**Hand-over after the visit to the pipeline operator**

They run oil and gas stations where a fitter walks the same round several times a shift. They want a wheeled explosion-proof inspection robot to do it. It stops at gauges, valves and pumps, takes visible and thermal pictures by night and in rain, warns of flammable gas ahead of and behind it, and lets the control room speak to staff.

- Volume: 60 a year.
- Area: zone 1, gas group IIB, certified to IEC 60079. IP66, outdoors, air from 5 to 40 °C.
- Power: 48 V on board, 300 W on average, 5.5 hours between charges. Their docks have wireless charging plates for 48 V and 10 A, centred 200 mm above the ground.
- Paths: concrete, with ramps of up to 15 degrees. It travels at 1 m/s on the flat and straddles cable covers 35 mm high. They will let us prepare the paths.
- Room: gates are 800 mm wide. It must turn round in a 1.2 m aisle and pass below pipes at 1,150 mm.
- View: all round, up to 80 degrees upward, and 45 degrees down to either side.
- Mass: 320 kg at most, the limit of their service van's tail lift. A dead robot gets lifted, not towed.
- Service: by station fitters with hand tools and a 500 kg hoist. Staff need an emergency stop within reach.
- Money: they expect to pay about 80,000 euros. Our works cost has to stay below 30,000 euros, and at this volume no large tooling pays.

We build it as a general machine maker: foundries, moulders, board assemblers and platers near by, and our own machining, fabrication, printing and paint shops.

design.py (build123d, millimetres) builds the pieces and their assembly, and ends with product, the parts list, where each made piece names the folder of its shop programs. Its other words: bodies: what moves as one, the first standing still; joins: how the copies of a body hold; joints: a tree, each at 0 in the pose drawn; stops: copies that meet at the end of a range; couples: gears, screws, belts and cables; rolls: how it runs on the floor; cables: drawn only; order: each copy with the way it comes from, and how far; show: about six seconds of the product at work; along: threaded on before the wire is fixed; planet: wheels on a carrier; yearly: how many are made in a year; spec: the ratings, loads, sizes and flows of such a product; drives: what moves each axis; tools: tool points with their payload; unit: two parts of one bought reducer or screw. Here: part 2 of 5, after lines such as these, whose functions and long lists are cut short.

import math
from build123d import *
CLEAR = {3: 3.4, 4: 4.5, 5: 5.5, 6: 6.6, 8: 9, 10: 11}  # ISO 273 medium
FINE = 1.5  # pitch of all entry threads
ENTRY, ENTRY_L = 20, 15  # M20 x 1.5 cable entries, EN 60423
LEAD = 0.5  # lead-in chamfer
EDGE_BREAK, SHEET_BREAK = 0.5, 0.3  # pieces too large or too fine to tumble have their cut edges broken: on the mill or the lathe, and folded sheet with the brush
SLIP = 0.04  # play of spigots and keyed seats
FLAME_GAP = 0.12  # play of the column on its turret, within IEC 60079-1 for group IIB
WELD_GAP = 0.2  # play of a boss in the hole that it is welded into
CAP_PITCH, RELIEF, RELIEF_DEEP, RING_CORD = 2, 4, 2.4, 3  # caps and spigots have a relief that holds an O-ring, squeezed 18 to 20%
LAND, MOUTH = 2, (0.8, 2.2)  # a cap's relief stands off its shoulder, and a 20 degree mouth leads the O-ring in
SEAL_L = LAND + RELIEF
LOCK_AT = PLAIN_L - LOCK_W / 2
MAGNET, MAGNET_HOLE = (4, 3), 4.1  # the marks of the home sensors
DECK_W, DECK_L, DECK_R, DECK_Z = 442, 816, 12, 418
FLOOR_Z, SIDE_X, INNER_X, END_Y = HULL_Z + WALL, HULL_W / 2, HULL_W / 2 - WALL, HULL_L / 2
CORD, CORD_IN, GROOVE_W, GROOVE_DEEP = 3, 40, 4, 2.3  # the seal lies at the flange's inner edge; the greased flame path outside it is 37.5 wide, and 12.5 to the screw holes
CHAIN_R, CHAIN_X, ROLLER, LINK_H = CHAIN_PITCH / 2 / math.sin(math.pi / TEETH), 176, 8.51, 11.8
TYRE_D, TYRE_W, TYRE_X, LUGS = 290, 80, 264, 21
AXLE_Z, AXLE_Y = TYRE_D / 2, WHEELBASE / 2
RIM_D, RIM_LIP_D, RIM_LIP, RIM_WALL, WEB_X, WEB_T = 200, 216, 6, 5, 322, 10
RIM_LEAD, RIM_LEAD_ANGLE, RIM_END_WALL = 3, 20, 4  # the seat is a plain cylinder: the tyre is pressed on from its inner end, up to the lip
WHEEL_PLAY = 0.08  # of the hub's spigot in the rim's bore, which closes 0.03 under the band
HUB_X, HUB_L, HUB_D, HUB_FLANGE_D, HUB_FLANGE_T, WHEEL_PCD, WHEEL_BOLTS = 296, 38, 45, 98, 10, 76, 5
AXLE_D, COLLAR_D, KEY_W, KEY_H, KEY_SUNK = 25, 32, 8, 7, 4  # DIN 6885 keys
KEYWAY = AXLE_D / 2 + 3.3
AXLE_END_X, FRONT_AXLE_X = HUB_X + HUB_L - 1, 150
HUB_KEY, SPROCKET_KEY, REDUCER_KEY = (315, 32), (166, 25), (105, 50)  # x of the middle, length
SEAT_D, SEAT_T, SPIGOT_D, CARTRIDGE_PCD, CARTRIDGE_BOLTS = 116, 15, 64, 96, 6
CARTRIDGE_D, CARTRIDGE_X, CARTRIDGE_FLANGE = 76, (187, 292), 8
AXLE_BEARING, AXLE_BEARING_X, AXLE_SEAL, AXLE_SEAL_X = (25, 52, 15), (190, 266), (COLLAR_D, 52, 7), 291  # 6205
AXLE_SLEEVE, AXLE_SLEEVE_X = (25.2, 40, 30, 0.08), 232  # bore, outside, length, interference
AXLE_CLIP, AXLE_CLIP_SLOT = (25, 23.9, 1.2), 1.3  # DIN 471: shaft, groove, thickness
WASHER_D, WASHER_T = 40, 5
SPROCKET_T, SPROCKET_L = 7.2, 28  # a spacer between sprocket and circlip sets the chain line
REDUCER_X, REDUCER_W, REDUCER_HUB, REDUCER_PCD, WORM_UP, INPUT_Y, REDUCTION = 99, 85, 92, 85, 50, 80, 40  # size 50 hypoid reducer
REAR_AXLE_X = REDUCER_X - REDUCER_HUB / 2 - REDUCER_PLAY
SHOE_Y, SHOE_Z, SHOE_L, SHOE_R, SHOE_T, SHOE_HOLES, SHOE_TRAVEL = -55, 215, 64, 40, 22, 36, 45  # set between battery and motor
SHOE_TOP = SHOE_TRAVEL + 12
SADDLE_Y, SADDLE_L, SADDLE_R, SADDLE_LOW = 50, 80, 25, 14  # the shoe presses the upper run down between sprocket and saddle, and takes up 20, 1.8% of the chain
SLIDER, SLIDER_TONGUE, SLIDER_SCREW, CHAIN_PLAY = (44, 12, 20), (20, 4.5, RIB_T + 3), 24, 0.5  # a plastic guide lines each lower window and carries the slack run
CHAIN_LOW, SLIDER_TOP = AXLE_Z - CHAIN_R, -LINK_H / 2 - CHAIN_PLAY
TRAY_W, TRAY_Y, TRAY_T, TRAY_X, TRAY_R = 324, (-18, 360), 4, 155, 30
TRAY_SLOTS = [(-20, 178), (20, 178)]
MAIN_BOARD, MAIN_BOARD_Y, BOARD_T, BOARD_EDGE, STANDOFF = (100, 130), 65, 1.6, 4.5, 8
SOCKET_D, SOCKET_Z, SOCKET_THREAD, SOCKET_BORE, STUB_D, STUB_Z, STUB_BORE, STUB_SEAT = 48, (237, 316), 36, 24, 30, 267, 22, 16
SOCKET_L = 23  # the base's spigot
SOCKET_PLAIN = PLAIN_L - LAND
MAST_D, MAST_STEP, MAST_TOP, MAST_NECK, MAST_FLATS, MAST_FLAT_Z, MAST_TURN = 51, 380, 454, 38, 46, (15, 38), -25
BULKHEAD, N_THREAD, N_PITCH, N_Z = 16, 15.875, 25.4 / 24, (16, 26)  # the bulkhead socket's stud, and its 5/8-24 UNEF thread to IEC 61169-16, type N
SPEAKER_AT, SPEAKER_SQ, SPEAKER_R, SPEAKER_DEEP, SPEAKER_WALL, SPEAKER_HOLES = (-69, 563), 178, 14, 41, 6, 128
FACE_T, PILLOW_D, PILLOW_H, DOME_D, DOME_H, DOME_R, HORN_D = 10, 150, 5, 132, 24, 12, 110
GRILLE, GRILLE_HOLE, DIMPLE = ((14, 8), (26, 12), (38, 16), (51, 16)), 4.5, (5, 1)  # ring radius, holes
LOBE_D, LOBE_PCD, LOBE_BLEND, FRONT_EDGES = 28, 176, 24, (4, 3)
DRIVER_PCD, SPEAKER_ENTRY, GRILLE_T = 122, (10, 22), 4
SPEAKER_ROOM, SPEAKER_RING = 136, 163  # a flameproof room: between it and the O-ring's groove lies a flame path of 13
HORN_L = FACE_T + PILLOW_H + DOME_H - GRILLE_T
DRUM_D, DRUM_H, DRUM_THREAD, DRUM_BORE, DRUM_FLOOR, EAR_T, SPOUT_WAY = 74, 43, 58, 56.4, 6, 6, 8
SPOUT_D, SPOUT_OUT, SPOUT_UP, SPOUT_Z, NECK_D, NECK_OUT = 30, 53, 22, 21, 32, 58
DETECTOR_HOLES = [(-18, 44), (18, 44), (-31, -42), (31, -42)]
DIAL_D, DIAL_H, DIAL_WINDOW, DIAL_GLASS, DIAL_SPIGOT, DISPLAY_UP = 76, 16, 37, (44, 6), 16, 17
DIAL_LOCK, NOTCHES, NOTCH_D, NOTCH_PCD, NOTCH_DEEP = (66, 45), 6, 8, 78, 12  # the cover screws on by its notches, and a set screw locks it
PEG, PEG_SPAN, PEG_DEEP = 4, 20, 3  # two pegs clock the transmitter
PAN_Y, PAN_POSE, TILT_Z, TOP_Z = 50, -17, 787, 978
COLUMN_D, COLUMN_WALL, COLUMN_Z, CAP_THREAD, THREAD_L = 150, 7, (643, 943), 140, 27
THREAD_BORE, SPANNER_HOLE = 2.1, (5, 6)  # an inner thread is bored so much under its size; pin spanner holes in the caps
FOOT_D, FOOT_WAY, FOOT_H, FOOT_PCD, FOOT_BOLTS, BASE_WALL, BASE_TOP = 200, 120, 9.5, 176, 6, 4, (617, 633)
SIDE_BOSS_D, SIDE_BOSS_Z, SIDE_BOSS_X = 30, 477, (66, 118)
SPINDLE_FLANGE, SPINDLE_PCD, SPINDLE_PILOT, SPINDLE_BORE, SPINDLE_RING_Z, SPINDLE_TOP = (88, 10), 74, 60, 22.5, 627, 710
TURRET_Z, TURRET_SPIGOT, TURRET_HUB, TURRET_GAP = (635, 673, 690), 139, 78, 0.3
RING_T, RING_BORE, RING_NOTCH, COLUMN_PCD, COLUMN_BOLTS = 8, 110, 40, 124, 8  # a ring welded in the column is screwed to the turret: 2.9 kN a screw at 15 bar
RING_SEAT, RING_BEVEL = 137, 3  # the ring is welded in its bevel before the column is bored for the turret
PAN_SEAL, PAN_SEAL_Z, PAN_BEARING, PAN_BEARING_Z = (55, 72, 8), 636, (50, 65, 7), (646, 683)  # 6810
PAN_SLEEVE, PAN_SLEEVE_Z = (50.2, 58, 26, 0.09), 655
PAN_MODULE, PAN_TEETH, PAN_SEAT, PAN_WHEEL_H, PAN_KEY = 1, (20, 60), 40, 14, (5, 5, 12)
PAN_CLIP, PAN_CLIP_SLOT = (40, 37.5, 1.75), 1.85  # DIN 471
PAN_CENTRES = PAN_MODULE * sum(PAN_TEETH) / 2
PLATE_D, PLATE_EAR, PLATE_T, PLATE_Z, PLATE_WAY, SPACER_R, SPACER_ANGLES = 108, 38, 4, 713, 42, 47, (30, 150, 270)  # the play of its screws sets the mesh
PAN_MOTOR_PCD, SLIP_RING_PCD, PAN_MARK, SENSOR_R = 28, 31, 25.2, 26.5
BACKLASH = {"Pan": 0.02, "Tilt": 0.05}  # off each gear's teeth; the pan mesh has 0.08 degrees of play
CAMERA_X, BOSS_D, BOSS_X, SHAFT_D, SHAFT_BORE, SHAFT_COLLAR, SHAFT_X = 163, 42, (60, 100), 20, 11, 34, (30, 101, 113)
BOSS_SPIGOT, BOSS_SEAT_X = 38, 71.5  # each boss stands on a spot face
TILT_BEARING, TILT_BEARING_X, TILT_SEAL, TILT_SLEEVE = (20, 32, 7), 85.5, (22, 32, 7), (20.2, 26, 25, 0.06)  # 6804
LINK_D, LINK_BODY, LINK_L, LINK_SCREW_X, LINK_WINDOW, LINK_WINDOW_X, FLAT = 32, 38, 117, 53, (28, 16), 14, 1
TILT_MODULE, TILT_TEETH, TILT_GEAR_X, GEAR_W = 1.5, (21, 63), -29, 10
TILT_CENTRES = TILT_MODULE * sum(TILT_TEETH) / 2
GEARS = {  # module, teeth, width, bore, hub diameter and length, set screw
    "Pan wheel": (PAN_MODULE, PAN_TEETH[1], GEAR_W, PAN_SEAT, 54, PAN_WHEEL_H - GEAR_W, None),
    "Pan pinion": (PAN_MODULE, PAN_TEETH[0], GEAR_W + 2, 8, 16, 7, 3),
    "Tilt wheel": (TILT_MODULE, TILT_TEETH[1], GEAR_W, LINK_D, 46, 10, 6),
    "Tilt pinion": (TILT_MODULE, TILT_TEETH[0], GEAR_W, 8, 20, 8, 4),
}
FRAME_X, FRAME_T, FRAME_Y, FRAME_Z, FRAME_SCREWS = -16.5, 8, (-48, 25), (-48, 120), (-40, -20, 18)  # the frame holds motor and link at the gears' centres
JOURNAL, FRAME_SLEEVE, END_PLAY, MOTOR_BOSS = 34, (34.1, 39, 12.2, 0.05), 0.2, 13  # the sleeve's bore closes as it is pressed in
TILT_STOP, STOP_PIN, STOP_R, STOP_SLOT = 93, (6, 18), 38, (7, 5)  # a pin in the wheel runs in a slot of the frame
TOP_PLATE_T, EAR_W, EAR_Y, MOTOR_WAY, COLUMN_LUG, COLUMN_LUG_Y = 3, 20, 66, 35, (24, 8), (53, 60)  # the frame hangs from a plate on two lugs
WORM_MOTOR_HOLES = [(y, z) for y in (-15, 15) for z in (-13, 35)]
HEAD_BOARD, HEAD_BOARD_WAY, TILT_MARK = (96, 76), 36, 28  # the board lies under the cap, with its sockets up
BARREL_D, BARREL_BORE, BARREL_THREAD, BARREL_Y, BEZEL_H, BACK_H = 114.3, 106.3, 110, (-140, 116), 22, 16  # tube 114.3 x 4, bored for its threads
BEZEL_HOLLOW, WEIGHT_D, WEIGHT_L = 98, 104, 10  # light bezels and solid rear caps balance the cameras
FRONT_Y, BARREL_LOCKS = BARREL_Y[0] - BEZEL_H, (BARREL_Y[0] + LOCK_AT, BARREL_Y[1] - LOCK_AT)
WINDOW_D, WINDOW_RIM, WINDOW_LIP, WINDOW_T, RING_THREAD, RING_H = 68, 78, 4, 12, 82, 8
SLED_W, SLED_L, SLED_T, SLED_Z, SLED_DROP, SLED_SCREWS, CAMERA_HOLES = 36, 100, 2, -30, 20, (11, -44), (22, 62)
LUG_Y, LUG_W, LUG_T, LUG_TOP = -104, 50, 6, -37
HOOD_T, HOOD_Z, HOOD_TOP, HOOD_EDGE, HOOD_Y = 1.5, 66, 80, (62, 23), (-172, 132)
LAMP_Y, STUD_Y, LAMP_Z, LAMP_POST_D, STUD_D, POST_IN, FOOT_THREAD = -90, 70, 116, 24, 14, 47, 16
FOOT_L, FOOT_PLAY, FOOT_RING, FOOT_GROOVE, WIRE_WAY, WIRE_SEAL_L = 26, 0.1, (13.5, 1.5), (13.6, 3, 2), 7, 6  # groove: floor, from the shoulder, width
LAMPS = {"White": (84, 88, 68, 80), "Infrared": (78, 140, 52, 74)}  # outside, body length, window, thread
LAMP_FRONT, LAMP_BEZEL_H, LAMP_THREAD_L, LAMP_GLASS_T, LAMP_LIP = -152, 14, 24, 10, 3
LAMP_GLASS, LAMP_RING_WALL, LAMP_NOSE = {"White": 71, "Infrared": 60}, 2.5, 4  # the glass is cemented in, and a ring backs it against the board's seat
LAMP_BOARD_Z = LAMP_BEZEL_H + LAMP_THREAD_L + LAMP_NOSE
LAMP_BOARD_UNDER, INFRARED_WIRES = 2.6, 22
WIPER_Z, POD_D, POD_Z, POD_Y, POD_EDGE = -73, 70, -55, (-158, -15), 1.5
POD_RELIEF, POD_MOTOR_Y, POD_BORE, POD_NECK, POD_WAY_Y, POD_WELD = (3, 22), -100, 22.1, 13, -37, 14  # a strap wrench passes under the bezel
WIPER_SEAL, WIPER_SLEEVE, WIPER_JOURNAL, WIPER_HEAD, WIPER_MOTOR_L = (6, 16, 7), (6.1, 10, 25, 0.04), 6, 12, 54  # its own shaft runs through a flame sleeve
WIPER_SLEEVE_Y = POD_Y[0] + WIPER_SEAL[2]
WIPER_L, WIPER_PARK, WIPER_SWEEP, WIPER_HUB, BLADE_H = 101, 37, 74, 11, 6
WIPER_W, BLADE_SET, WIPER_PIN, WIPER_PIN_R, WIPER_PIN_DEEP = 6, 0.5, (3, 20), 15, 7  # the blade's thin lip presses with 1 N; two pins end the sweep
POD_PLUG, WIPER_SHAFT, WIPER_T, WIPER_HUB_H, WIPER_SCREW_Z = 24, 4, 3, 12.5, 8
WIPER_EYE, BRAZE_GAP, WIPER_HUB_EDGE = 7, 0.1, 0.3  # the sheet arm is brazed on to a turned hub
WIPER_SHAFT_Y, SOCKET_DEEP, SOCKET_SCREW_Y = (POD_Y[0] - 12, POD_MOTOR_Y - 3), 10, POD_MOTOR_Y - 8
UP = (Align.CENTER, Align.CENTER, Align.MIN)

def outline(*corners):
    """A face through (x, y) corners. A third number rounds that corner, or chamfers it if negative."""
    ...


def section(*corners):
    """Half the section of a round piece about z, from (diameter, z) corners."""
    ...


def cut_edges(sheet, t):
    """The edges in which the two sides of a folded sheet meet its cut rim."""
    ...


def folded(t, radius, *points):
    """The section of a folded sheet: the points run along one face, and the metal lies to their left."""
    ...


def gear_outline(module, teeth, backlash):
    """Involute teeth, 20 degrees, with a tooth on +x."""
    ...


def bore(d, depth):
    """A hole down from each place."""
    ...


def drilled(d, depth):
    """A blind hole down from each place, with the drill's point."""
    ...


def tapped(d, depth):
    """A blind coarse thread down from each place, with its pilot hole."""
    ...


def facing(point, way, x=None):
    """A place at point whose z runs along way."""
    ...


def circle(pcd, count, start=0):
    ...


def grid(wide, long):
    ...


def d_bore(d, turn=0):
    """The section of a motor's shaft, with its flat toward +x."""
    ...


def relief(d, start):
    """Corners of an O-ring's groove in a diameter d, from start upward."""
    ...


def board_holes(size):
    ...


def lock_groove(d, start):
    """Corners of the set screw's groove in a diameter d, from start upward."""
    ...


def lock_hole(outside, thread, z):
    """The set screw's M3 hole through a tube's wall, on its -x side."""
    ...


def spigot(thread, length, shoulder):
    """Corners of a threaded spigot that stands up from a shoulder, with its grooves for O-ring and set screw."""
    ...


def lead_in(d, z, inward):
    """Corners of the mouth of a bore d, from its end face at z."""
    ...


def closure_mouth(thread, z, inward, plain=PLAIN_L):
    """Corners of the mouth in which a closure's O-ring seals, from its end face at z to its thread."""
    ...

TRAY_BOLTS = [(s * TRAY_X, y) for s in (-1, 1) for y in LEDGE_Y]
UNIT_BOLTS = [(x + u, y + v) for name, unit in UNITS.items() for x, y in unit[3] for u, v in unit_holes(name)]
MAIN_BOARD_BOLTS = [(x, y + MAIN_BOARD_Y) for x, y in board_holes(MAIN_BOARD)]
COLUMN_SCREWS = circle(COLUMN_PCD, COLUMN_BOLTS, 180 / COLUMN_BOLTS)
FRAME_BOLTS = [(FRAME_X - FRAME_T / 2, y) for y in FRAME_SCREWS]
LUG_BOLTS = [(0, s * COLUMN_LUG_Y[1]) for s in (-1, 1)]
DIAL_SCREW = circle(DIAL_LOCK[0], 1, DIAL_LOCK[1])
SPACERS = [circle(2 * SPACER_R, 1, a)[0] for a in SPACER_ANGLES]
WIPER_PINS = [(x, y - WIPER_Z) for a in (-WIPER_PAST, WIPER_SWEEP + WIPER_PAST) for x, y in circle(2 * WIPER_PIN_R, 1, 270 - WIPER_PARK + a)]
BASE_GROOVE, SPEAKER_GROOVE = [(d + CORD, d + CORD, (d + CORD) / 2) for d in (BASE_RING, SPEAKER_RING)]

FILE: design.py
def make_tray():
    with BuildPart() as tray:
        with BuildSketch():
            with Locations((0, sum(TRAY_Y) / 2)):
                RectangleRounded(TRAY_W, TRAY_Y[1] - TRAY_Y[0], TRAY_R)
            with Locations(*TRAY_SLOTS):
                SlotOverall(60, 26, rotation=90, mode=Mode.SUBTRACT)  # the motor cables come up here
            for places, d in ((TRAY_BOLTS, CLEAR[6]), (UNIT_BOLTS, 4), (MAIN_BOARD_BOLTS, 3)):
                with Locations(*places):
                    Circle(d / 2, mode=Mode.SUBTRACT)
        extrude(amount=TRAY_T)
    return tray.part


# ---------------------------------------------------------------- axles and wheels; z is the distance from the centre plane

def make_cartridge():
    (inner, outer), (_, seat, wide), flange = CARTRIDGE_X, AXLE_BEARING, SIDE_X + SEAT_T
    with BuildPart() as cartridge:
        revolve(section((seat, inner, -LEAD), (SPIGOT_D - SLIP, inner, -1), (SPIGOT_D - SLIP, flange - RELIEF), *relief(SPIGOT_D, flange - RELIEF), (SEAT_D, flange, -LEAD),
                        (SEAT_D, flange + CARTRIDGE_FLANGE, -1), (CARTRIDGE_D, flange + CARTRIDGE_FLANGE, 2), (CARTRIDGE_D, outer, -1.5), (seat, outer, -LEAD), (seat, AXLE_BEARING_X[1]), (AXLE_SLEEVE[1], AXLE_BEARING_X[1], -LEAD),
                        (AXLE_SLEEVE[1], AXLE_SLEEVE_X), (AXLE_SLEEVE[1] - 3, AXLE_SLEEVE_X), (AXLE_SLEEVE[1] - 3, AXLE_BEARING_X[0] + wide), (seat, AXLE_BEARING_X[0] + wide)), Axis.Z)
        with Locations(*[(x, y, flange + CARTRIDGE_FLANGE) for x, y in circle(CARTRIDGE_PCD, CARTRIDGE_BOLTS, 30)]):
            bore(CLEAR[8], CARTRIDGE_FLANGE)
    return cartridge.part


def sleeve(inside, outside, long, press):
    """A bronze flame sleeve: its long, close gap to the shaft cools any flame, and carries no load."""
    with BuildPart() as bush:
        revolve(section((inside, 0, -LEAD), (outside + press, 0, -LEAD), (outside + press, long, -LEAD), (inside, long, -LEAD)), Axis.Z)
    return bush.part


def make_axle_sleeve():
    return sleeve(*AXLE_SLEEVE)


def axle(start, keys):
    collar, clip = AXLE_BEARING_X[1] + AXLE_BEARING[2], AXLE_BEARING_X[0]
    with BuildPart() as shaft:
        revolve(section((0, start), (AXLE_D - SLIP, start, -1), (AXLE_D - SLIP, clip - AXLE_CLIP_SLOT), (AXLE_CLIP[1], clip - AXLE_CLIP_SLOT), (AXLE_CLIP[1], clip), (AXLE_D, clip),
                        (AXLE_D, collar), (COLLAR_D, collar, -0.3), (COLLAR_D, HUB_X, -1), (AXLE_D - SLIP, HUB_X), (AXLE_D - SLIP, AXLE_END_X, -1), (0, AXLE_END_X)), Axis.Z)
        with BuildSketch(Plane.YZ.offset(AXLE_D / 2 - KEY_SUNK)):
            for x, long in keys:
                with Locations((0, x)):
                    SlotOverall(long, KEY_W, rotation=90)
        extrude(amount=KEY_SUNK, mode=Mode.SUBTRACT)
        with Locations((0, 0, AXLE_END_X)):
            tapped(8, 18)
    return shaft.part


def make_front_axle():
    return axle(FRONT_AXLE_X, [HUB_KEY, SPROCKET_KEY])


def make_rear_axle():
    with BuildPart() as shaft:
        add(axle(REAR_AXLE_X, [HUB_KEY, SPROCKET_KEY, REDUCER_KEY]))
        with Locations(facing((0, 0, REAR_AXLE_X), (0, 0, -1))):
            tapped(8, 18)
    return shaft.part


def axle_spacer(long):
    with BuildPart() as ring:
        revolve(section((AXLE_D + 0.1, 0, -LEAD), (COLLAR_D, 0, -LEAD), (COLLAR_D, long, -LEAD), (AXLE_D + 0.1, long, -LEAD)), Axis.Z)
    return ring.part


def make_sprocket_spacer():
    return axle_spacer(AXLE_BEARING_X[0] - AXLE_CLIP[2] - CHAIN_X - SPROCKET_T / 2)


def make_reducer_spacer():
    return axle_spacer(CHAIN_X + SPROCKET_T / 2 - SPROCKET_L - REDUCER_X - REDUCER_HUB / 2)


def make_hub():
    end, back = HUB_X + HUB_L, WEB_X - HUB_FLANGE_T
    with BuildPart() as hub:
        revolve(section((AXLE_D, HUB_X, -LEAD), (HUB_D, HUB_X, -1), (HUB_D, back, 2), (HUB_FLANGE_D, back, -1), (HUB_FLANGE_D, WEB_X, -LEAD), (HUB_D - WHEEL_PLAY, WEB_X),
                        (HUB_D - WHEEL_PLAY, end, -1), (AXLE_D, end, -LEAD)), Axis.Z)
        with Locations((0, 0, HUB_X)):
            Box(KEYWAY, KEY_W, HUB_L, align=(Align.MIN, Align.CENTER, Align.MIN), mode=Mode.SUBTRACT)
        with Locations(*[(x, y, WEB_X) for x, y in circle(WHEEL_PCD, WHEEL_BOLTS)]):
            bore(8, HUB_FLANGE_T)
    return hub.part


def make_rim():
    lip, well = TYRE_X + TYRE_W, RIM_D - 2 * RIM_WALL
    nose = RIM_D - 2 * RIM_LEAD * math.tan(math.radians(RIM_LEAD_ANGLE))
    with BuildPart() as rim:
        revolve(section((HUB_D, WEB_X, -LEAD), (well, WEB_X, 5), (RIM_D - 2 * RIM_END_WALL, TYRE_X, -1), (nose, TYRE_X), (RIM_D, TYRE_X + RIM_LEAD), (RIM_D, lip),
                        (RIM_LIP_D, lip, -LEAD), (RIM_LIP_D, lip + RIM_LIP, 3), (well, lip + RIM_LIP, 2), (well - 14, WEB_X + WEB_T, 5), (HUB_D, WEB_X + WEB_T, -LEAD)), Axis.Z)
        with Locations(*[(x, y, WEB_X + WEB_T) for x, y in circle(WHEEL_PCD, WHEEL_BOLTS)]):
            bore(CLEAR[8], WEB_T)
    return rim.part


def make_hub_washer():
    with BuildPart() as washer:
        revolve(section((CLEAR[8], 0), (WASHER_D, 0), (WASHER_D, WASHER_T, -1.5), (CLEAR[8], WASHER_T)), Axis.Z)
    return washer.part


def make_chain_shoe():
    """Its round sole runs out in two flanks at 45 degrees."""
    half, sole = SHOE_L / 2, AXLE_Z + CHAIN_R + LINK_H / 2 - SHOE_Z
    point = sole - SHOE_R * (math.sqrt(2) - 1)
    with BuildPart() as shoe:
        with BuildSketch():
            add(outline((-half, point + half, 4), (0, point, SHOE_R), (half, point + half, 4), (half, SHOE_TOP, 4), (-half, SHOE_TOP, 4)))
            with Locations(*[(s * SHOE_HOLES / 2, SHOE_TRAVEL / 2) for s in (-1, 1)]):
                SlotCenterToCenter(SHOE_TRAVEL, CLEAR[6], rotation=90, mode=Mode.SUBTRACT)
        extrude(amount=SHOE_T)
    return shoe.part


def make_chain_saddle():
    half, top, ramp = SADDLE_L / 2, CHAIN_R - LINK_H / 2 - CHAIN_PLAY, 9
    with BuildPart() as saddle:
        with BuildSketch():
            add(outline((-half, -SADDLE_LOW, 4), (half, -SADDLE_LOW, 4), (half, top - ramp, 2), (half - ramp, top, SADDLE_R), (ramp - half, top, SADDLE_R), (-half, top - ramp, 2)))
            with GridLocations(SHOE_HOLES, 0, 2, 1):
                Circle(CLEAR[6] / 2, mode=Mode.SUBTRACT)
        extrude(amount=SHOE_T)
    return saddle.part


def make_chain_guide():
    """The origin is the middle of the window, on the rib's face. The tongue lies in the window and keeps the guide from turning."""
    (wide, high, thick), (tongue, thin, long) = SLIDER, SLIDER_TONGUE
    with BuildPart() as guide:
        with BuildSketch():
            with Locations((tongue / 2 + 2 - wide / 2, SLIDER_TOP - high / 2)):
                RectangleRounded(wide, high, 2)
            with Locations((-SLIDER_SCREW, SLIDER_TOP - high / 2)):
                Circle(CLEAR[5] / 2, mode=Mode.SUBTRACT)
        extrude(amount=-thick)
        with BuildSketch():
            with Locations((0, SLIDER_TOP - thin / 2)):
                RectangleRounded(tongue, thin, 2)
        extrude(amount=long)
    return guide.part


# ---------------------------------------------------------------- antenna, loudspeaker, gas detectors

def make_antenna_base():
    step, top, thread, (low, high) = MAST_STEP - SOCKET_Z[1], MAST_TOP - SOCKET_Z[1], SOCKET_THREAD, MAST_FLAT_Z
    with BuildPart() as base:
        revolve(section((SOCKET_BORE, -SOCKET_L), (thread, -SOCKET_L, -1), *lock_groove(thread, -SOCKET_PLAIN), (thread, -RELIEF), *relief(thread, -RELIEF), (MAST_D - 4, 0, -LEAD), (MAST_D - 4, 18),
                        (MAST_D, 30), (MAST_D, step - 6), (MAST_NECK, step), (MAST_NECK, top, -2), (BULKHEAD, top), (BULKHEAD, top - 16), (SOCKET_BORE, top - 16)), Axis.Z)
        with Locations(*[facing((0, s * MAST_FLATS / 2, (low + high) / 2), (0, s, 0)) for s in (-1, 1)]):
            Box(MAST_D, high - low, MAST_D, align=UP, mode=Mode.SUBTRACT)  # spanner flats
    return base.part


def make_speaker_case():
    with BuildPart() as case:
        with BuildSketch():
            RectangleRounded(SPEAKER_SQ, SPEAKER_SQ, SPEAKER_R)
        extrude(amount=SPEAKER_DEEP)
        with Locations((0, 0, SPEAKER_DEEP)):
            bore(SPEAKER_ROOM, SPEAKER_DEEP - SPEAKER_WALL)
        with BuildSketch(Plane.XY.offset(SPEAKER_DEEP)):
            Circle(SPEAKER_GROOVE[2] + GROOVE_W / 2)
            Circle(SPEAKER_GROOVE[2] - GROOVE_W / 2, mode=Mode.SUBTRACT)
        extrude(amount=-GROOVE_DEEP, mode=Mode.SUBTRACT)
        with Locations(*[(x, y, SPEAKER_DEEP) for x, y in grid(SPEAKER_HOLES, SPEAKER_HOLES)]):
            bore(CLEAR[6], SPEAKER_DEEP)
        with Locations(facing((-SPEAKER_SQ / 2, *SPEAKER_ENTRY), (-1, 0, 0))):
            bore(ENTRY, SPEAKER_SQ / 4)
    return case.part


def pillow_outline():
    """A disc with a lobe over each corner screw, and blends that touch both."""
    disc, lobe, out = PILLOW_D / 2, LOBE_D / 2, LOBE_PCD / 2
    along = ((disc + LOBE_BLEND) ** 2 - (lobe + LOBE_BLEND) ** 2 + out ** 2) / (2 * out)
    blend = Vector(along, math.sqrt((disc + LOBE_BLEND) ** 2 - along ** 2))
    on_disc, on_lobe = blend.normalized() * disc, blend + (Vector(out, 0) - blend).normalized() * LOBE_BLEND
    waist = blend + ((on_disc + on_lobe) / 2 - blend).normalized() * LOBE_BLEND
    below = [Vector(p.X, -p.Y) for p in (on_disc, waist, on_lobe)]
    arcs = [below, (below[2], Vector(out + lobe, 0), on_lobe), (on_lobe, waist, on_disc), (on_disc, Vector(circle(PILLOW_D, 1, 45)[0]), below[0].rotate(Axis.Z, 90))]
    return Face(Wire([Edge.make_three_point_arc(*[p.rotate(Axis.Z, 45 + 90 * k) for p in arc]) for k in range(4) for arc in arcs]))


def make_speaker_front():
    top = FACE_T + PILLOW_H + DOME_H
    with BuildPart() as front:
        with BuildSketch():
            RectangleRounded(SPEAKER_SQ, SPEAKER_SQ, SPEAKER_R)
        extrude(amount=FACE_T)
        fillet(front.edges().group_by(Axis.Z)[-1], FRONT_EDGES[1])
        extrude(Pos(0, 0, FACE_T) * pillow_outline(), PILLOW_H)
        fillet(front.edges().group_by(Axis.Z)[-1], FRONT_EDGES[0])
        revolve(section((0, FACE_T), (DOME_D, FACE_T), (DOME_D, top, DOME_R), (0, top)), Axis.Z)
        with Locations(*[(x, y, top) for r, count in GRILLE for x, y in circle(2 * r, count, 10)]):
            bore(GRILLE_HOLE, top)
        with Locations((0, 0, top)):
            bore(*DIMPLE)
        with Locations(facing((0, 0, 0), (0, 0, -1))):
            bore(HORN_D, HORN_L)
            with Locations(*grid(SPEAKER_HOLES, SPEAKER_HOLES)):
                tapped(6, 11.5)
            with Locations(*circle(DRIVER_PCD, 4, 45)):
                tapped(4, 7)
    return front.part


def detector_ears(upper_lug):
    """The fixing lugs of a gas detector, as faces."""
    (a, top), (b, low) = DETECTOR_HOLES[1], DETECTOR_HOLES[3]
    upper = outline((-a - 13, SPOUT_UP + SPOUT_D / 2), (a + 13, SPOUT_UP + SPOUT_D / 2), (a + 13, top + 9, 6), (-a - 13, top + 9, 6))
    lower = [outline((s * (b - 12), -20), (s * (b + 7), -8), (s * (b + 7), low - 8, 6), (s * (b - 12), low - 8, 6)) for s in (-1, 1)]
    return lower + [upper] * upper_lug


def detector_casting(upper_lug, stock=0):
    with BuildPart() as body:
        Cylinder(DRUM_D / 2, DRUM_H + stock, align=UP)
        with Locations((0, SPOUT_UP, SPOUT_Z)):
            Cylinder(SPOUT_D / 2, 2 * (SPOUT_OUT + stock), rotation=(0, 90, 0))
        with Locations(facing((0, 0, SPOUT_Z), (0, -1, 0))):
            Cylinder(NECK_D / 2, NECK_OUT + stock, align=UP)
        with Locations((0, SPOUT_UP, 0)):
            Box(2 * DETECTOR_HOLES[1][0] + 26, SPOUT_D, SPOUT_Z, align=UP)
        for ear in detector_ears(upper_lug):
            extrude(ear, EAR_T)
        with Locations((0, 0, DRUM_H + stock)):
            bore(DRUM_BORE - 2 * stock, DRUM_H - DRUM_FLOOR)
    return body.part


def drum_bore():
    """Corners of the drum's threaded bore, from its mouth to its floor."""
    end = DRUM_H - DIAL_SPIGOT - 1
    return [*closure_mouth(DRUM_THREAD, DRUM_H, -1, SEAL_L), (DRUM_THREAD, end), (DRUM_BORE, end), (DRUM_BORE, DRUM_FLOOR), (0, DRUM_FLOOR)]


def detector_body(upper_lug):
    with BuildPart() as body:
        add(detector_casting(upper_lug))
        revolve(section((0, DRUM_H), *drum_bore()), Axis.Z, mode=Mode.SUBTRACT)
        with Locations(*[facing((s * SPOUT_OUT, SPOUT_UP, SPOUT_Z), (s, 0, 0)) for s in (-1, 1)], facing((0, -NECK_OUT, SPOUT_Z), (0, -1, 0))):
            bore(ENTRY, ENTRY_L + 2.5)
            bore(ENTRY - FINE, ENTRY_L + 5)
            bore(SPOUT_WAY, 44)
        with Locations(*[(x, y, EAR_T) for x, y in DETECTOR_HOLES]):
            bore(CLEAR[4], EAR_T)
        with Locations(*[(x, y, DRUM_FLOOR) for x, y in circle(PEG_SPAN, 2)]):
            bore(PEG, PEG_DEEP)
    return body.part


def make_front_detector_body():
    return detector_body(True)


def make_rear_detector_body():
    return detector_body(False)


def make_detector_cover():
    glass = DIAL_GLASS[0] + 0.2
    with BuildPart() as cover:
        revolve(section((glass, -DIAL_SPIGOT, -LEAD), (DRUM_THREAD, -DIAL_SPIGOT, -1), (DRUM_THREAD, -SEAL_L), *relief(DRUM_THREAD, -SEAL_L), (DRUM_THREAD, -LAND), (DRUM_THREAD, 0), (DIAL_D, 0, -LEAD),
                        (DIAL_D, DIAL_H - 5, 3), (DIAL_D - 20, DIAL_H, 3), (DIAL_WINDOW, DIAL_H, -2), (DIAL_WINDOW, DIAL_H - 5), (glass, DIAL_H - 5)), Axis.Z)
        with Locations(*[(x, y, DIAL_H) for x, y in circle(NOTCH_PCD, NOTCHES, DIAL_LOCK[1] + 180 / NOTCHES)]):
            bore(NOTCH_D, NOTCH_DEEP)
        with Locations(*[(x, y, DIAL_H) for x, y in DIAL_SCREW]):
            bore(3, DIAL_H)
    return cover.part


# ---------------------------------------------------------------- pan axis; z is the height above the floor

def make_base_flange():
    with BuildPart() as flange:
        with BuildSketch():
            Circle(FOOT_D / 2)
            Circle(FOOT_WAY / 2, mode=Mode.SUBTRACT)
            with Locations(*circle(FOOT_PCD, FOOT_BOLTS, 30)):
                Circle(CLEAR[8] / 2, mode=Mode.SUBTRACT)
        extrude(amount=FOOT_H)
    return flange.part


def make_base_tube():
    low, inside = DECK_Z + FOOT_H, COLUMN_D - 2 * BASE_WALL
    with BuildPart() as tube:
        revolve(section((inside, low), (COLUMN_D, low), (COLUMN_D, BASE_TOP[0]), (inside, BASE_TOP[0])), Axis.Z)
        with Locations((0, 0, SIDE_BOSS_Z)):
            Cylinder((SIDE_BOSS_D + WELD_GAP) / 2, 2 * COLUMN_D, rotation=(0, 90, 0), mode=Mode.SUBTRACT)
    return tube.part


def make_base_top():
    (low, high), pilot = BASE_TOP, COLUMN_D - 2 * BASE_WALL - 2 * WELD_GAP
    with BuildPart() as top:
        revolve(section((SPINDLE_PILOT, low - 3, -1), (pilot, low - 3, -LEAD), (pilot, low), (COLUMN_D, low), (COLUMN_D, high, -1), (SPINDLE_PILOT, high, -LEAD)), Axis.Z)
        with Locations(facing((0, 0, low - 3), (0, 0, -1))):
            with Locations(*circle(SPINDLE_PCD, 4, 45)):
                tapped(6, 12)
    return top.part


def make_base_boss():
    inner, outer = SIDE_BOSS_X
    with BuildPart() as boss:
        revolve(section((ENTRY - FINE, inner), (SIDE_BOSS_D, inner, -LEAD), (SIDE_BOSS_D, outer, -1), (ENTRY, outer), (ENTRY, outer - ENTRY_L - 3), (ENTRY - FINE, outer - ENTRY_L - 3)), Axis.Z)
    return boss.part

def make_spindle():
    seat, (flange_d, flange_t) = BASE_TOP[0] - 3, SPINDLE_FLANGE
    step, clip = TURRET_Z[2] - 0.2, TURRET_Z[2] + PAN_WHEEL_H
    with BuildPart() as spindle:
        revolve(section((SPINDLE_BORE, seat - flange_t, -1.5), (flange_d, seat - flange_t, -1), (flange_d, seat, -LEAD), (SPINDLE_PILOT - SLIP, seat), (SPINDLE_PILOT - SLIP, SPINDLE_RING_Z),
                        *relief(SPINDLE_PILOT, SPINDLE_RING_Z), (SPINDLE_PILOT - SLIP, SPINDLE_RING_Z + RELIEF), (SPINDLE_PILOT - SLIP, BASE_TOP[1], -LEAD),
                        (PAN_SEAL[0], BASE_TOP[1]), (PAN_SEAL[0], PAN_BEARING_Z[0], -1), (PAN_BEARING[0], PAN_BEARING_Z[0]), (PAN_BEARING[0], step, -LEAD), (PAN_SEAT - SLIP, step),
                        (PAN_SEAT - SLIP, clip), (PAN_CLIP[1], clip), (PAN_CLIP[1], clip + PAN_CLIP_SLOT), (PAN_SEAT - SLIP, clip + PAN_CLIP_SLOT), (PAN_SEAT - SLIP, SPINDLE_TOP, -LEAD),
                        (SPINDLE_BORE, SPINDLE_TOP, -LEAD)), Axis.Z)
        with BuildSketch(Plane.YZ.offset(PAN_SEAT / 2 - 3)):
            with Locations((0, TURRET_Z[2] + PAN_WHEEL_H / 2)):
                SlotOverall(PAN_KEY[2], PAN_KEY[0], rotation=90)
        extrude(amount=3, mode=Mode.SUBTRACT)
        with Locations(*[(x, y, seat) for x, y in circle(SPINDLE_PCD, 4, 45)]):
            bore(CLEAR[6], flange_t)
        with Locations(*[(x, y, SPINDLE_TOP) for x, y in circle(SLIP_RING_PCD, 3, 60)]):
            tapped(3, 7)
    return spindle.part


def make_turret():
    (low, high, hub), (_, seat, wide), spigot_d, ring = TURRET_Z, PAN_BEARING, TURRET_SPIGOT - FLAME_GAP, COLUMN_Z[0] + LAND
    with BuildPart() as turret:
        revolve(section((PAN_SEAL[1], low, -LEAD), (COLUMN_D, low, -1), (COLUMN_D, COLUMN_Z[0] - TURRET_GAP, -EDGE_BREAK), (spigot_d, COLUMN_Z[0] - TURRET_GAP), (spigot_d, ring), *relief(TURRET_SPIGOT, ring),
                        (spigot_d, ring + RELIEF), (spigot_d, high, -3), (TURRET_HUB, high, 2), (TURRET_HUB, hub, -1), (seat, hub, -LEAD), (seat, PAN_BEARING_Z[1]), (PAN_SLEEVE[1], PAN_BEARING_Z[1], -LEAD),
                        (PAN_SLEEVE[1], PAN_BEARING_Z[0] + wide), (seat, PAN_BEARING_Z[0] + wide), (seat, PAN_SEAL_Z + PAN_SEAL[2], -LEAD), (PAN_SEAL[1], PAN_SEAL_Z + PAN_SEAL[2])), Axis.Z)
        with Locations(*[(x, y, high) for x, y in SPACERS + COLUMN_SCREWS]):
            tapped(5, 10)
    return turret.part


def make_pan_sleeve():
    return sleeve(*PAN_SLEEVE)


def column_section(fit=TURRET_SPIGOT):
    """fit is the bore for the turret."""
    (low, high), inside, seat = COLUMN_Z, COLUMN_D - 2 * COLUMN_WALL, TURRET_Z[1]
    end, minor = high - THREAD_L - 3, CAP_THREAD - THREAD_BORE
    return section(*lead_in(fit, low, 1)[::-1], (COLUMN_D, low), (COLUMN_D, high, -LEAD), *closure_mouth(CAP_THREAD, high, -1), (CAP_THREAD, end), (minor, end), (minor, end - 4), (inside, end - 4),
                   (inside, seat + RING_T), (RING_SEAT, seat + RING_T), *[(RING_SEAT, seat), (fit, seat)] * (fit > RING_SEAT))


def make_column():
    with BuildPart() as column:
        revolve(column_section(), Axis.Z)
        with Locations(*[facing((s * COLUMN_D / 2, 0, TILT_Z), (s, 0, 0)) for s in (-1, 1)]):
            bore(BOSS_D + WELD_GAP, COLUMN_D / 2 - BOSS_SEAT_X)
            bore(BOSS_SPIGOT + WELD_GAP, COLUMN_D / 2)
        lock_hole(COLUMN_D, CAP_THREAD, COLUMN_Z[1] - LOCK_AT)
    return column.part


def column_ring_section(stock=0):
    outside = RING_SEAT - WELD_GAP
    return section((RING_BORE, -stock), (outside, -stock, -RING_BEVEL - stock), (outside, RING_T), (RING_BORE, RING_T))


def make_column_ring():
    """It passes over the pan drive, whose motor goes through the notch"""
    with BuildPart() as ring:
        revolve(column_ring_section(), Axis.Z)
        for places, d in (([(0, PAN_CENTRES)], RING_NOTCH), (COLUMN_SCREWS, CLEAR[5])):
            with Locations(*[(x, y, RING_T) for x, y in places]):
                bore(d, RING_T)
    return ring.part


def make_column_lug():
    with BuildPart() as lug:
        with BuildSketch():
            Circle(COLUMN_D / 2 - COLUMN_WALL - 0.1)
            with Locations((0, COLUMN_LUG_Y[0])):
                Rectangle(COLUMN_LUG[0], COLUMN_D / 2, align=(Align.CENTER, Align.MIN), mode=Mode.INTERSECT)
            with Locations(LUG_BOLTS[1]):
                Circle(4 / 2, mode=Mode.SUBTRACT)
        extrude(amount=-COLUMN_LUG[1])
    return lug.part


def cap(outside, high, thread, *inner):
    """A screwed cap with its closed face on z = 0; inner are the corners beyond its thread. Its thread is greased against galling."""
    with BuildPart() as lid:
        revolve(section((0, 0), (outside, 0, -1.5), (outside, high, -LEAD), *spigot(thread, THREAD_L, high), *inner), Axis.Z)
        with Locations(*[facing((x, y, 0), (0, 0, -1)) for x, y in spanner_holes(outside)]):
            drilled(*SPANNER_HOLE)
    return lid.part


def spanner_holes(outside):
    return circle(outside - 12, 2)


def make_column_cap():
    high, hollow, floor = TOP_Z - COLUMN_Z[1], CAP_THREAD - 12, 6
    return cap(COLUMN_D + 1, high, CAP_THREAD, (hollow, high + THREAD_L, -LEAD), (hollow, floor, 1), (0, floor))


def gear_blank(name):
    module, teeth, wide, hole, hub_d, hub_l, _ = GEARS[name]
    tip = module * (teeth + 2)
    pilot, lead = (0, 0) if "pinion" in name else (hole, -0.3)
    return section((pilot, 0, lead), (tip, 0), (tip, wide), (hub_d, wide, 0.6), (hub_d, wide + hub_l, -LEAD), (pilot, wide + hub_l, lead))


def gear(name):
    """Teeth from z = 0, and above them a hub, with its set screw toward +x. A pinion's bore has the flat of its motor's shaft."""
    module, teeth, wide, hole, hub_d, hub_l, screw = GEARS[name]
    with BuildPart() as wheel:
        revolve(gear_blank(name), Axis.Z)
        extrude(gear_outline(module, teeth, BACKLASH[name.split()[0]]), wide + hub_l, mode=Mode.INTERSECT)
        if "pinion" in name:
            extrude(d_bore(hole), wide + hub_l, mode=Mode.SUBTRACT)
        if screw:
            with Locations(facing((hub_d / 2, 0, wide + hub_l / 2), (1, 0, 0))):
                bore(screw, hub_d / 2)
    return wheel.part


def make_pan_wheel():
    with BuildPart() as wheel:
        add(gear("Pan wheel"))
        Box(PAN_SEAT / 2 + 2.3, PAN_KEY[0], PAN_WHEEL_H, align=(Align.MIN, Align.CENTER, Align.MIN), mode=Mode.SUBTRACT)
        with Locations(facing((-PAN_MARK, 0, 0), (0, 0, -1))):
            drilled(MAGNET_HOLE, MAGNET[1])
    return wheel.part


def make_pan_pinion():
    return gear("Pan pinion")


def make_pan_plate():
    with BuildPart() as plate:
        with BuildSketch():
            Circle(PLATE_D / 2)
            with Locations((0, PAN_CENTRES)):
                Circle(PLATE_EAR / 2)
            for places, d in (([(0, 0)], PLATE_WAY), ([(0, PAN_CENTRES)], 22.1), ([(x, y + PAN_CENTRES) for x, y in circle(PAN_MOTOR_PCD, 4, 45)], CLEAR[3]), (SPACERS, CLEAR[5]),
                              ([(SENSOR_R, 0)], CLEAR[5])):
                with Locations(*places):
                    Circle(d / 2, mode=Mode.SUBTRACT)
        extrude(amount=PLATE_T)
    return plate.part


# ---------------------------------------------------------------- tilt axis

def frame_outline():
    """x points forward, y up."""
    (front, back), (low, high) = FRAME_Y, FRAME_Z
    return outline((-front, low, 20), (-front, high), (-back, high), (-back, low, 8))


def stop_arc():
    """The middle line of the stop's slot: its round ends take the pin at the ends of the range."""
    half = TILT_STOP - math.degrees((STOP_SLOT[0] - STOP_PIN[0]) / 2 / STOP_R)
    return Edge.make_three_point_arc(*[circle(2 * STOP_R, 1, a)[0] for a in (-half, 0, half)])


def make_tilt_frame():
    """The motor's face lies on z = 0, the gears run above it."""
    with BuildPart() as frame:
        extrude(frame_outline(), FRAME_T)
        with BuildSketch(Plane.XY.offset(FRAME_T)):
            SlotArc(stop_arc(), STOP_SLOT[0])
        extrude(amount=-STOP_SLOT[1], mode=Mode.SUBTRACT)
        for places, d in (([(0, 0)], FRAME_SLEEVE[1]), ([(0, TILT_CENTRES)], MOTOR_BOSS), ([(x, y + TILT_CENTRES) for x, y in WORM_MOTOR_HOLES], CLEAR[4]), ([(0, -TILT_MARK)], CLEAR[5])):
            with Locations(*[(x, y, FRAME_T) for x, y in places]):
                bore(d, FRAME_T)
        with Locations(*[facing((-y, FRAME_Z[1], FRAME_T / 2), (0, 1, 0)) for y in FRAME_SCREWS]):
            tapped(4, 9)
    return frame.part


def make_frame_sleeve():
    return sleeve(*FRAME_SLEEVE)


def make_board_plate():
    """It hangs the tilt drive in line with the bosses until the shafts are in, takes its torque, and carries the head board."""
    with BuildPart() as plate:
        with BuildSketch():
            RectangleRounded(*HEAD_BOARD, 4)
            RectangleRounded(EAR_W, 2 * EAR_Y, 4)
            for places, d in (([(0, 0)], MOTOR_WAY), (FRAME_BOLTS, CLEAR[4]), (LUG_BOLTS, 5), (board_holes(HEAD_BOARD), 3)):
                with Locations(*places):
                    Circle(d / 2, mode=Mode.SUBTRACT)
        extrude(amount=TOP_PLATE_T)
    return plate.part


def tilt_boss_section(stock=0):
    """Sleeve, bearing and seal all go in from outside."""
    (inner, outer), seat, through = BOSS_X, TILT_BEARING[1] - 2 * stock, TILT_SLEEVE[1] - 2 * stock
    return section((through, inner), (BOSS_SPIGOT, inner, -LEAD), (BOSS_SPIGOT, BOSS_SEAT_X), (BOSS_D, BOSS_SEAT_X), (BOSS_D, outer, -1), (seat, outer, -LEAD - stock),
                   (seat, TILT_BEARING_X), (through, TILT_BEARING_X, -LEAD - stock))


def make_tilt_boss():
    with BuildPart() as boss:
        revolve(tilt_boss_section(), Axis.Z)
    return boss.part


def make_tilt_sleeve():
    return sleeve(*TILT_SLEEVE)


def make_tilt_shaft():
    """Its step, on which the seal runs, stops against the bearing's inner ring."""
    (tip, collar, end), step = SHAFT_X, TILT_BEARING_X + TILT_BEARING[2]
    with BuildPart() as shaft:
        revolve(section((SHAFT_BORE, tip, -1), (SHAFT_D - SLIP, tip, -1), (SHAFT_D - SLIP, BOSS_X[0] - 1), (SHAFT_D, BOSS_X[0]), (SHAFT_D, step), (TILT_SEAL[0], step, -0.2),
                        (TILT_SEAL[0], collar), (SHAFT_COLLAR, collar, -LEAD), (SHAFT_COLLAR, end, -LEAD), (SHAFT_BORE, end, -1)), Axis.Z)
        with Locations((SHAFT_D / 2, 0, LINK_SCREW_X)):
            Box(2 * FLAT, SHAFT_D, 8, mode=Mode.SUBTRACT)
    return shaft.part


def make_tilt_link():
    """It joins the two shafts, and turns in the frame's sleeve between its shoulder and the wheel."""
    half, shoulder = LINK_L / 2, FRAME_X + END_PLAY
    with BuildPart() as link:
        revolve(section((SHAFT_D, -half, -1), (LINK_D - SLIP, -half, -LEAD), (LINK_D - SLIP, TILT_GEAR_X), (JOURNAL, TILT_GEAR_X, -0.2), (JOURNAL, shoulder), (LINK_BODY, shoulder),
                        (LINK_BODY, half, -LEAD), (SHAFT_D, half, -1)), Axis.Z)
        with Locations(*[facing((LINK_BODY / 2, 0, k * LINK_SCREW_X), (1, 0, 0)) for k in (-1, 1)]):
            bore(6, LINK_D / 2)
        with Locations((LINK_D / 2, 0, TILT_GEAR_X - GEAR_W - 5)):
            Box(2 * FLAT, LINK_D, 8, mode=Mode.SUBTRACT)
        with BuildSketch(Plane.ZX):
            with Locations((LINK_WINDOW_X, 0)):
                SlotOverall(*LINK_WINDOW)
        extrude(amount=LINK_BODY, mode=Mode.SUBTRACT)  # the camera cables leave toward the front, away from the pan motor
    return link.part


def make_tilt_wheel():
    with BuildPart() as wheel:
        add(gear("Tilt wheel"))
        with Locations(facing((-TILT_MARK, 0, 0), (0, 0, -1))):
            drilled(MAGNET_HOLE, MAGNET[1])
        with Locations((0, -STOP_R, GEAR_W)):
            bore(STOP_PIN[0], GEAR_W)
    return wheel.part


def make_tilt_pinion():
    return gear("Tilt pinion")


# ---------------------------------------------------------------- cameras, lamps and wiper; z runs to the rear, y down

def barrel(side):
    minor = BARREL_THREAD - THREAD_BORE
    front, back = [[(BARREL_D, y, -0.3), *closure_mouth(BARREL_THREAD, y, s), (BARREL_THREAD, y + s * (THREAD_L + 3)), (minor, y + s * (THREAD_L + 3)), (minor, y + s * (THREAD_L + 7)),
                    (BARREL_BORE, y + s * (THREAD_L + 7))] for y, s in zip(BARREL_Y, (1, -1))]
    with BuildPart() as tube:
        revolve(section(*front[::-1], *back), Axis.Z)
        holes = [((-side, 0), 0, SHAFT_COLLAR + WELD_GAP), ((0, -1), LAMP_Y, LAMP_POST_D + WELD_GAP), ((0, -1), STUD_Y, STUD_D + WELD_GAP)]
        holes += [((0, 1), y, POD_WELD) for y in (LAMP_Y, POD_WAY_Y)] * (side > 0)  # welded all round to the wiper's pod
        for (x, y), along, d in holes:
            with Locations(facing((x * BARREL_D / 2, y * BARREL_D / 2, along), (x, y, 0))):
                bore(d, BARREL_D / 2)
        for y in BARREL_LOCKS:
            lock_hole(BARREL_D, BARREL_THREAD, y)
    return tube.part


def make_left_barrel():
    return barrel(-1)


def make_right_barrel():
    return barrel(1)


def make_bezel():
    end, seat = BEZEL_H + THREAD_L, WINDOW_RIM + 0.2
    with BuildPart() as bezel:
        revolve(section((WINDOW_D + 0.2, 0, -LEAD), (BARREL_D, 0, -2), (BARREL_D, BEZEL_H, -0.3), *spigot(BARREL_THREAD, THREAD_L, BEZEL_H), (BEZEL_HOLLOW, end, -LEAD),
                        (BEZEL_HOLLOW, WINDOW_T + RING_H + 2), (RING_THREAD, WINDOW_T + RING_H + 2), (RING_THREAD, WINDOW_T - 1), (RING_THREAD - 1.6, WINDOW_T - 1), (RING_THREAD - 1.6, WINDOW_LIP + 3),
                        (seat, WINDOW_LIP + 3), (seat, WINDOW_LIP), (WINDOW_D + 0.2, WINDOW_LIP)), Axis.Z)
    return bezel.part


def make_window_ring():
    with BuildPart() as ring:
        revolve(section((WINDOW_D, 0, -LEAD), (RING_THREAD, 0, -1), (RING_THREAD, RING_H, -1), (WINDOW_D, RING_H, -LEAD)), Axis.Z)
        with Locations(*[(x, y, RING_H) for x, y in circle(WINDOW_D + 6, 2)]):
            bore(3, RING_H)  # for a pin spanner
    return ring.part


def make_barrel_cap():
    end = BACK_H + THREAD_L
    return cap(BARREL_D, BACK_H, BARREL_THREAD, (WEIGHT_D, end), (WEIGHT_D, end + WEIGHT_L, -1), (0, end + WEIGHT_L))


def make_sled_lug():
    """Welded into the barrel, so that the camera stands upright wherever the bezel's thread ends"""
    with BuildPart() as lug:
        with BuildSketch():
            Circle(BARREL_BORE / 2 - 0.1)
            with Locations((0, -LUG_TOP)):
                Rectangle(LUG_W, BARREL_BORE / 2, align=(Align.CENTER, Align.MIN), mode=Mode.INTERSECT)
            with Locations(*[(k * SLED_SCREWS[0], -SLED_SCREWS[1]) for k in (-1, 1)]):
                Circle(4 / 2, mode=Mode.SUBTRACT)
        extrude(amount=LUG_T)
    return lug.part


def make_camera_sled():
    with BuildPart() as sled:
        extrude(Plane.YZ * folded(SLED_T, SLED_T, (SLED_L, 0), (0, 0), (0, -SLED_DROP)), SLED_W / 2, both=True)
        with Locations(*[facing((k * SLED_SCREWS[0], 0, SLED_SCREWS[1] - SLED_Z), (0, -1, 0)) for k in (-1, 1)]):
            bore(CLEAR[4], SLED_T)
        with Locations(*[(0, y) for y in CAMERA_HOLES]):
            bore(CLEAR[3], SLED_T)
    return sled.part


def make_hood(edge=SHEET_BREAK):
    (x, z), half = HOOD_EDGE, HOOD_TOP / 2
    with BuildPart() as hood:
        extrude(Plane.XZ.offset(-HOOD_Y[0]) * folded(HOOD_T, 2, (-x, z), (-half, HOOD_Z), (half, HOOD_Z), (x, z)), HOOD_Y[1] - HOOD_Y[0], dir=(0, 1, 0))
        fillet([e for e in hood.edges() if abs(e.length - HOOD_T) < 1e-3], 8)
        if edge:
            chamfer(cut_edges(hood.part, HOOD_T), edge)
        for y, d in ((LAMP_Y, FOOT_THREAD + 0.5), (STUD_Y, CLEAR[5])):
            with Locations((0, y, HOOD_Z + HOOD_T)):
                bore(d, HOOD_T)
    return hood.part


def lamp_post_section(stock=0):
    inside = FOOT_THREAD + FOOT_PLAY - 2 * stock
    return section((inside, POST_IN), (LAMP_POST_D, POST_IN, -LEAD), (LAMP_POST_D, HOOD_Z, -0.3), (inside, HOOD_Z, -LEAD - stock))


def make_lamp_post():
    with BuildPart() as post:
        revolve(lamp_post_section(), Axis.Z)
    return post.part


def make_hood_stud():
    with BuildPart() as stud:
        revolve(section((0, POST_IN), (STUD_D, POST_IN, -LEAD), (STUD_D, HOOD_Z, -0.3), (0, HOOD_Z)), Axis.Z)
        with Locations((0, 0, HOOD_Z)):
            tapped(5, 10)
    return stud.part


def make_lamp_foot():
    """It turns in its post to aim the lamp, and a nut inside the barrel locks it."""
    top, (floor, down, wide) = LAMP_Z - HOOD_Z - HOOD_T - 33, FOOT_GROOVE
    with BuildPart() as foot:
        revolve(section((WIRE_WAY, -FOOT_L, -LEAD), (FOOT_THREAD, -FOOT_L, -1), (FOOT_THREAD, -down - wide), (floor, -down - wide), (floor, -down), (FOOT_THREAD, -down),
                        (FOOT_THREAD, 0), (LAMP_POST_D, 0, -0.3), (LAMP_POST_D, top, -LEAD), (WIRE_WAY, top, -LEAD)), Axis.Z)
    return foot.part


def lamp_body(kind):
    outside, long, _, thread = LAMPS[kind]
    with BuildPart() as body:
        seat = LAMP_THREAD_L + LAMP_NOSE + BOARD_T
        revolve(section((0, long), (outside, long, -2), (outside, 0), *closure_mouth(thread, 0, 1), (thread, LAMP_THREAD_L + 1), (thread - 2.2, LAMP_THREAD_L + 1), (thread - 2.2, seat), (thread - 5, seat),
                        (thread - 5, long - 4, 1), (0, long - 4)), Axis.Z)
        with Locations(facing((0, outside / 2, LAMP_Y - LAMP_FRONT - LAMP_BEZEL_H), (0, 1, 0))):
            bore(LAMP_POST_D + WELD_GAP, outside / 2)
        lock_hole(outside, thread, LOCK_AT)
    return body.part


def lamp_bezel(kind):
    outside, _, window, thread = LAMPS[kind]
    end, seat = LAMP_BEZEL_H + LAMP_THREAD_L, LAMP_GLASS[kind] + 0.2
    with BuildPart() as bezel:
        revolve(section((window, 0, -LEAD), (outside, 0, 3), (outside, LAMP_BEZEL_H, -0.3), *spigot(thread, LAMP_THREAD_L, LAMP_BEZEL_H), (thread - 4, end), (thread - 4, LAMP_BOARD_Z),
                        (seat, LAMP_BOARD_Z), (seat, LAMP_LIP), (window, LAMP_LIP)), Axis.Z)
    return bezel.part


def lamp_ring(kind):
    outside, long = LAMP_GLASS[kind], LAMP_BOARD_Z - LAMP_LIP - LAMP_GLASS_T
    with BuildPart() as ring:
        revolve(section((outside - 2 * LAMP_RING_WALL, 0), (outside, 0), (outside, long), (outside - 2 * LAMP_RING_WALL, long)), Axis.Z)
    return ring.part


def make_white_lamp_ring():
    return lamp_ring("White")


def make_infrared_lamp_ring():
    return lamp_ring("Infrared")


def make_white_lamp_body():
    return lamp_body("White")


def make_infrared_lamp_body():
    return lamp_body("Infrared")


def make_white_lamp_bezel():
    return lamp_bezel("White")


def make_infrared_lamp_bezel():
    return lamp_bezel("Infrared")


def pod_blank():
    front, back = POD_Y
    return section((0, front), (POD_D, front, -POD_EDGE), (POD_D, back, -POD_EDGE), (0, back))


def make_wiper_pod():
    """One flameproof room with its barrel: from the front a seal and a flame sleeve, from the back the shaft, the motor and a plug."""
    (front, back), saddle = POD_Y, BARREL_D / 2 + 0.1
    with BuildPart() as pod:
        with Locations((0, -POD_Z)):
            add(Solid.revolve(pod_blank(), 360, Axis.Z))
        with Locations((0, 0, front)):
            Cylinder(saddle, back - front, align=UP, mode=Mode.SUBTRACT)
            Cylinder(saddle + POD_RELIEF[0], POD_RELIEF[1], align=UP, mode=Mode.SUBTRACT)
        with Locations((0, -WIPER_Z, back)):
            bore(POD_PLUG, 17)
            bore(POD_PLUG - FINE, 21)
            bore(POD_BORE, back - POD_MOTOR_Y)
            bore(POD_NECK, back - WIPER_SLEEVE_Y - WIPER_SLEEVE[2])
            bore(WIPER_SLEEVE[1], back - front)
        with Locations((0, -WIPER_Z, WIPER_SLEEVE_Y)):
            bore(*WIPER_SEAL[1:])
        for y, d in ((POD_WAY_Y, WIRE_WAY), (LAMP_Y, 4)):  # the motor's lead, and its set screw, which a key reaches through the lamp's post
            with Locations(facing((0, BARREL_D / 2 - 2, y), (0, -1, 0))):
                bore(d, 12)
        with Locations(*[facing((x, y, front), (0, 0, -1)) for x, y in WIPER_PINS]):
            drilled(WIPER_PIN[0], WIPER_PIN_DEEP)
    return pod.part


def make_wiper_sleeve():
    inside, outside, long, press = WIPER_SLEEVE
    with BuildPart() as bush:
        revolve(section((inside, 0), (outside + press, 0, -LEAD), (outside + press, long, -LEAD), (inside, long)), Axis.Z)
    return bush.part


def make_wiper_shaft():
    """Its head lies behind the flame sleeve and takes the motor's shaft; the flat and the set screw point to +x."""
    (tip, end), step, head = WIPER_SHAFT_Y, POD_Y[0] - 0.5, WIPER_SLEEVE_Y + WIPER_SLEEVE[2] + END_PLAY
    with BuildPart() as shaft:
        revolve(section((0, tip), (WIPER_SHAFT - SLIP, tip, -0.3), (WIPER_SHAFT - SLIP, step), (WIPER_JOURNAL, step, -LEAD), (WIPER_JOURNAL, head), (WIPER_HEAD, head, -LEAD),
                        (WIPER_HEAD, end, -LEAD), (0, end)), Axis.Z)
        with Locations((3 * WIPER_SHAFT / 8, 0, tip)):
            Box(WIPER_SHAFT, WIPER_SHAFT, step - tip, align=(Align.MIN, Align.CENTER, Align.MIN), mode=Mode.SUBTRACT)
        with Locations((0, 0, end)):
            drilled(WIPER_SHAFT, SOCKET_DEEP)
        with Locations(facing((WIPER_HEAD / 2, 0, SOCKET_SCREW_Y), (1, 0, 0))):
            bore(3, WIPER_HEAD / 2)
    return shaft.part


def make_wiper_arm():
    """The arm runs along x; z = 0 is its outer face."""
    with BuildPart() as arm:
        with BuildSketch() as blade:
            add(outline((0, -WIPER_W / 2), (WIPER_L, -WIPER_W / 2, 2), (WIPER_L, WIPER_W / 2, 2), (0, WIPER_W / 2)))
            Circle(WIPER_HUB / 2)
            fillet([v for v in blade.vertices() if 0 < v.X < WIPER_HUB / 2 - 0.1], 3.5)
        extrude(amount=WIPER_T)
        with Locations((0, 0, WIPER_T)):
            bore(WIPER_EYE, WIPER_T)
    return arm.part


def make_wiper_hub():
    """Its spigot is silver-brazed into the arm's eye, with the flat in line with the arm."""
    spigot = WIPER_EYE - BRAZE_GAP
    with BuildPart() as hub:
        revolve(section((0, 0), (spigot, 0, -WIPER_HUB_EDGE), (spigot, WIPER_T), (WIPER_HUB, WIPER_T), (WIPER_HUB, WIPER_HUB_H, -WIPER_HUB_EDGE), (0, WIPER_HUB_H)), Axis.Z)
        extrude(d_bore(WIPER_SHAFT, 180), WIPER_HUB_H, mode=Mode.SUBTRACT)
        with Locations(facing((-WIPER_HUB / 2, 0, WIPER_SCREW_Z), (-1, 0, 0))):
            bore(3, WIPER_HUB / 2)
    return hub.part


# ---------------------------------------------------------------- circuit boards, bare

def board(size, way=0):
    with BuildPart() as card:
        with BuildSketch():
            RectangleRounded(*size, 2)
            with Locations(*board_holes(size)):
                Circle(3.2 / 2, mode=Mode.SUBTRACT)
            if way:
                Circle(way / 2, mode=Mode.SUBTRACT)
        extrude(amount=BOARD_T)
    return card.part


def make_main_board():
    return board(MAIN_BOARD)


def make_head_board():
    return board(HEAD_BOARD, HEAD_BOARD_WAY)


def lamp_board(kind):
    with BuildPart() as card:
        Cylinder((LAMPS[kind][3] - LAMP_BOARD_UNDER) / 2, BOARD_T, align=UP)
    return card.part


def make_white_lamp_board():
    return lamp_board("White")


def make_infrared_lamp_board():
    return lamp_board("Infrared")


# ---------------------------------------------------------------- standard parts

CAP_HEAD = {3: (5.5, 2.5), 4: (7, 3), 5: (8.5, 4), 6: (10, 5), 8: (13, 6), 10: (16, 8)}  # ISO 4762: head, key
HEX_FLATS, HEX_HEAD, HEX_NUT = 13, 5.3, 6.8  # ISO 4017 and ISO 4032, M8
BUTTON_HEAD = {3: (5.7, 1.65, 2), 4: (7.6, 2.2, 2.5), 5: (9.5, 2.75, 3), 6: (10.5, 3.3, 4)}  # ISO 7380: head, height, key


def hexagon(flats, z, high, mode=Mode.ADD):
    extrude(Pos(0, 0, z) * outline(*circle(flats / math.cos(math.pi / 6), 6)), high, mode=mode)


def make_screw(name):
    kind, size = name.split(" M")
    d, long = map(float, size.split("x"))
    tip = [(0, -long), (d, -long, -min(0.12 * d, 0.6))]
    with BuildPart() as screw:
        if kind == "ISO4762":
            (head, key), high = CAP_HEAD[d], d
            revolve(section(*tip, (d, 0), (head, 0), (head, high, -d / 12), (0, high)), Axis.Z)
        elif kind == "ISO7380":
            head, high, key = BUTTON_HEAD[d]
            revolve(section(*tip, (d, 0), (head, 0), (head, 0.2 * high), (0.8 * head, 0.68 * high), (0.45 * head, high), (0, high)), Axis.Z)
        else:
            high, key = 0, d / 2
            revolve(section(*tip, (d, 0), (0, 0)), Axis.Z)
        hexagon(key, high, -min(0.55 * (high or d), long / 2), Mode.SUBTRACT)
    return screw.part


def make_hex_screw(long):
    with BuildPart() as screw:
        revolve(section((0, -long), (8, -long, -0.6), (8, 0), (0, 0)), Axis.Z)
        hexagon(HEX_FLATS, 0, HEX_HEAD)
    return screw.part


def make_washer(inside, outside, thick):
    with BuildPart() as washer:
        revolve(section((inside, 0), (outside, 0), (outside, thick), (inside, thick)), Axis.Z)
    return washer.part


def make_thin_nut(d, flats, high):
    with BuildPart() as nut:
        hexagon(flats, 0, high)
        Cylinder(d / 2, high, align=UP, mode=Mode.SUBTRACT)
    return nut.part
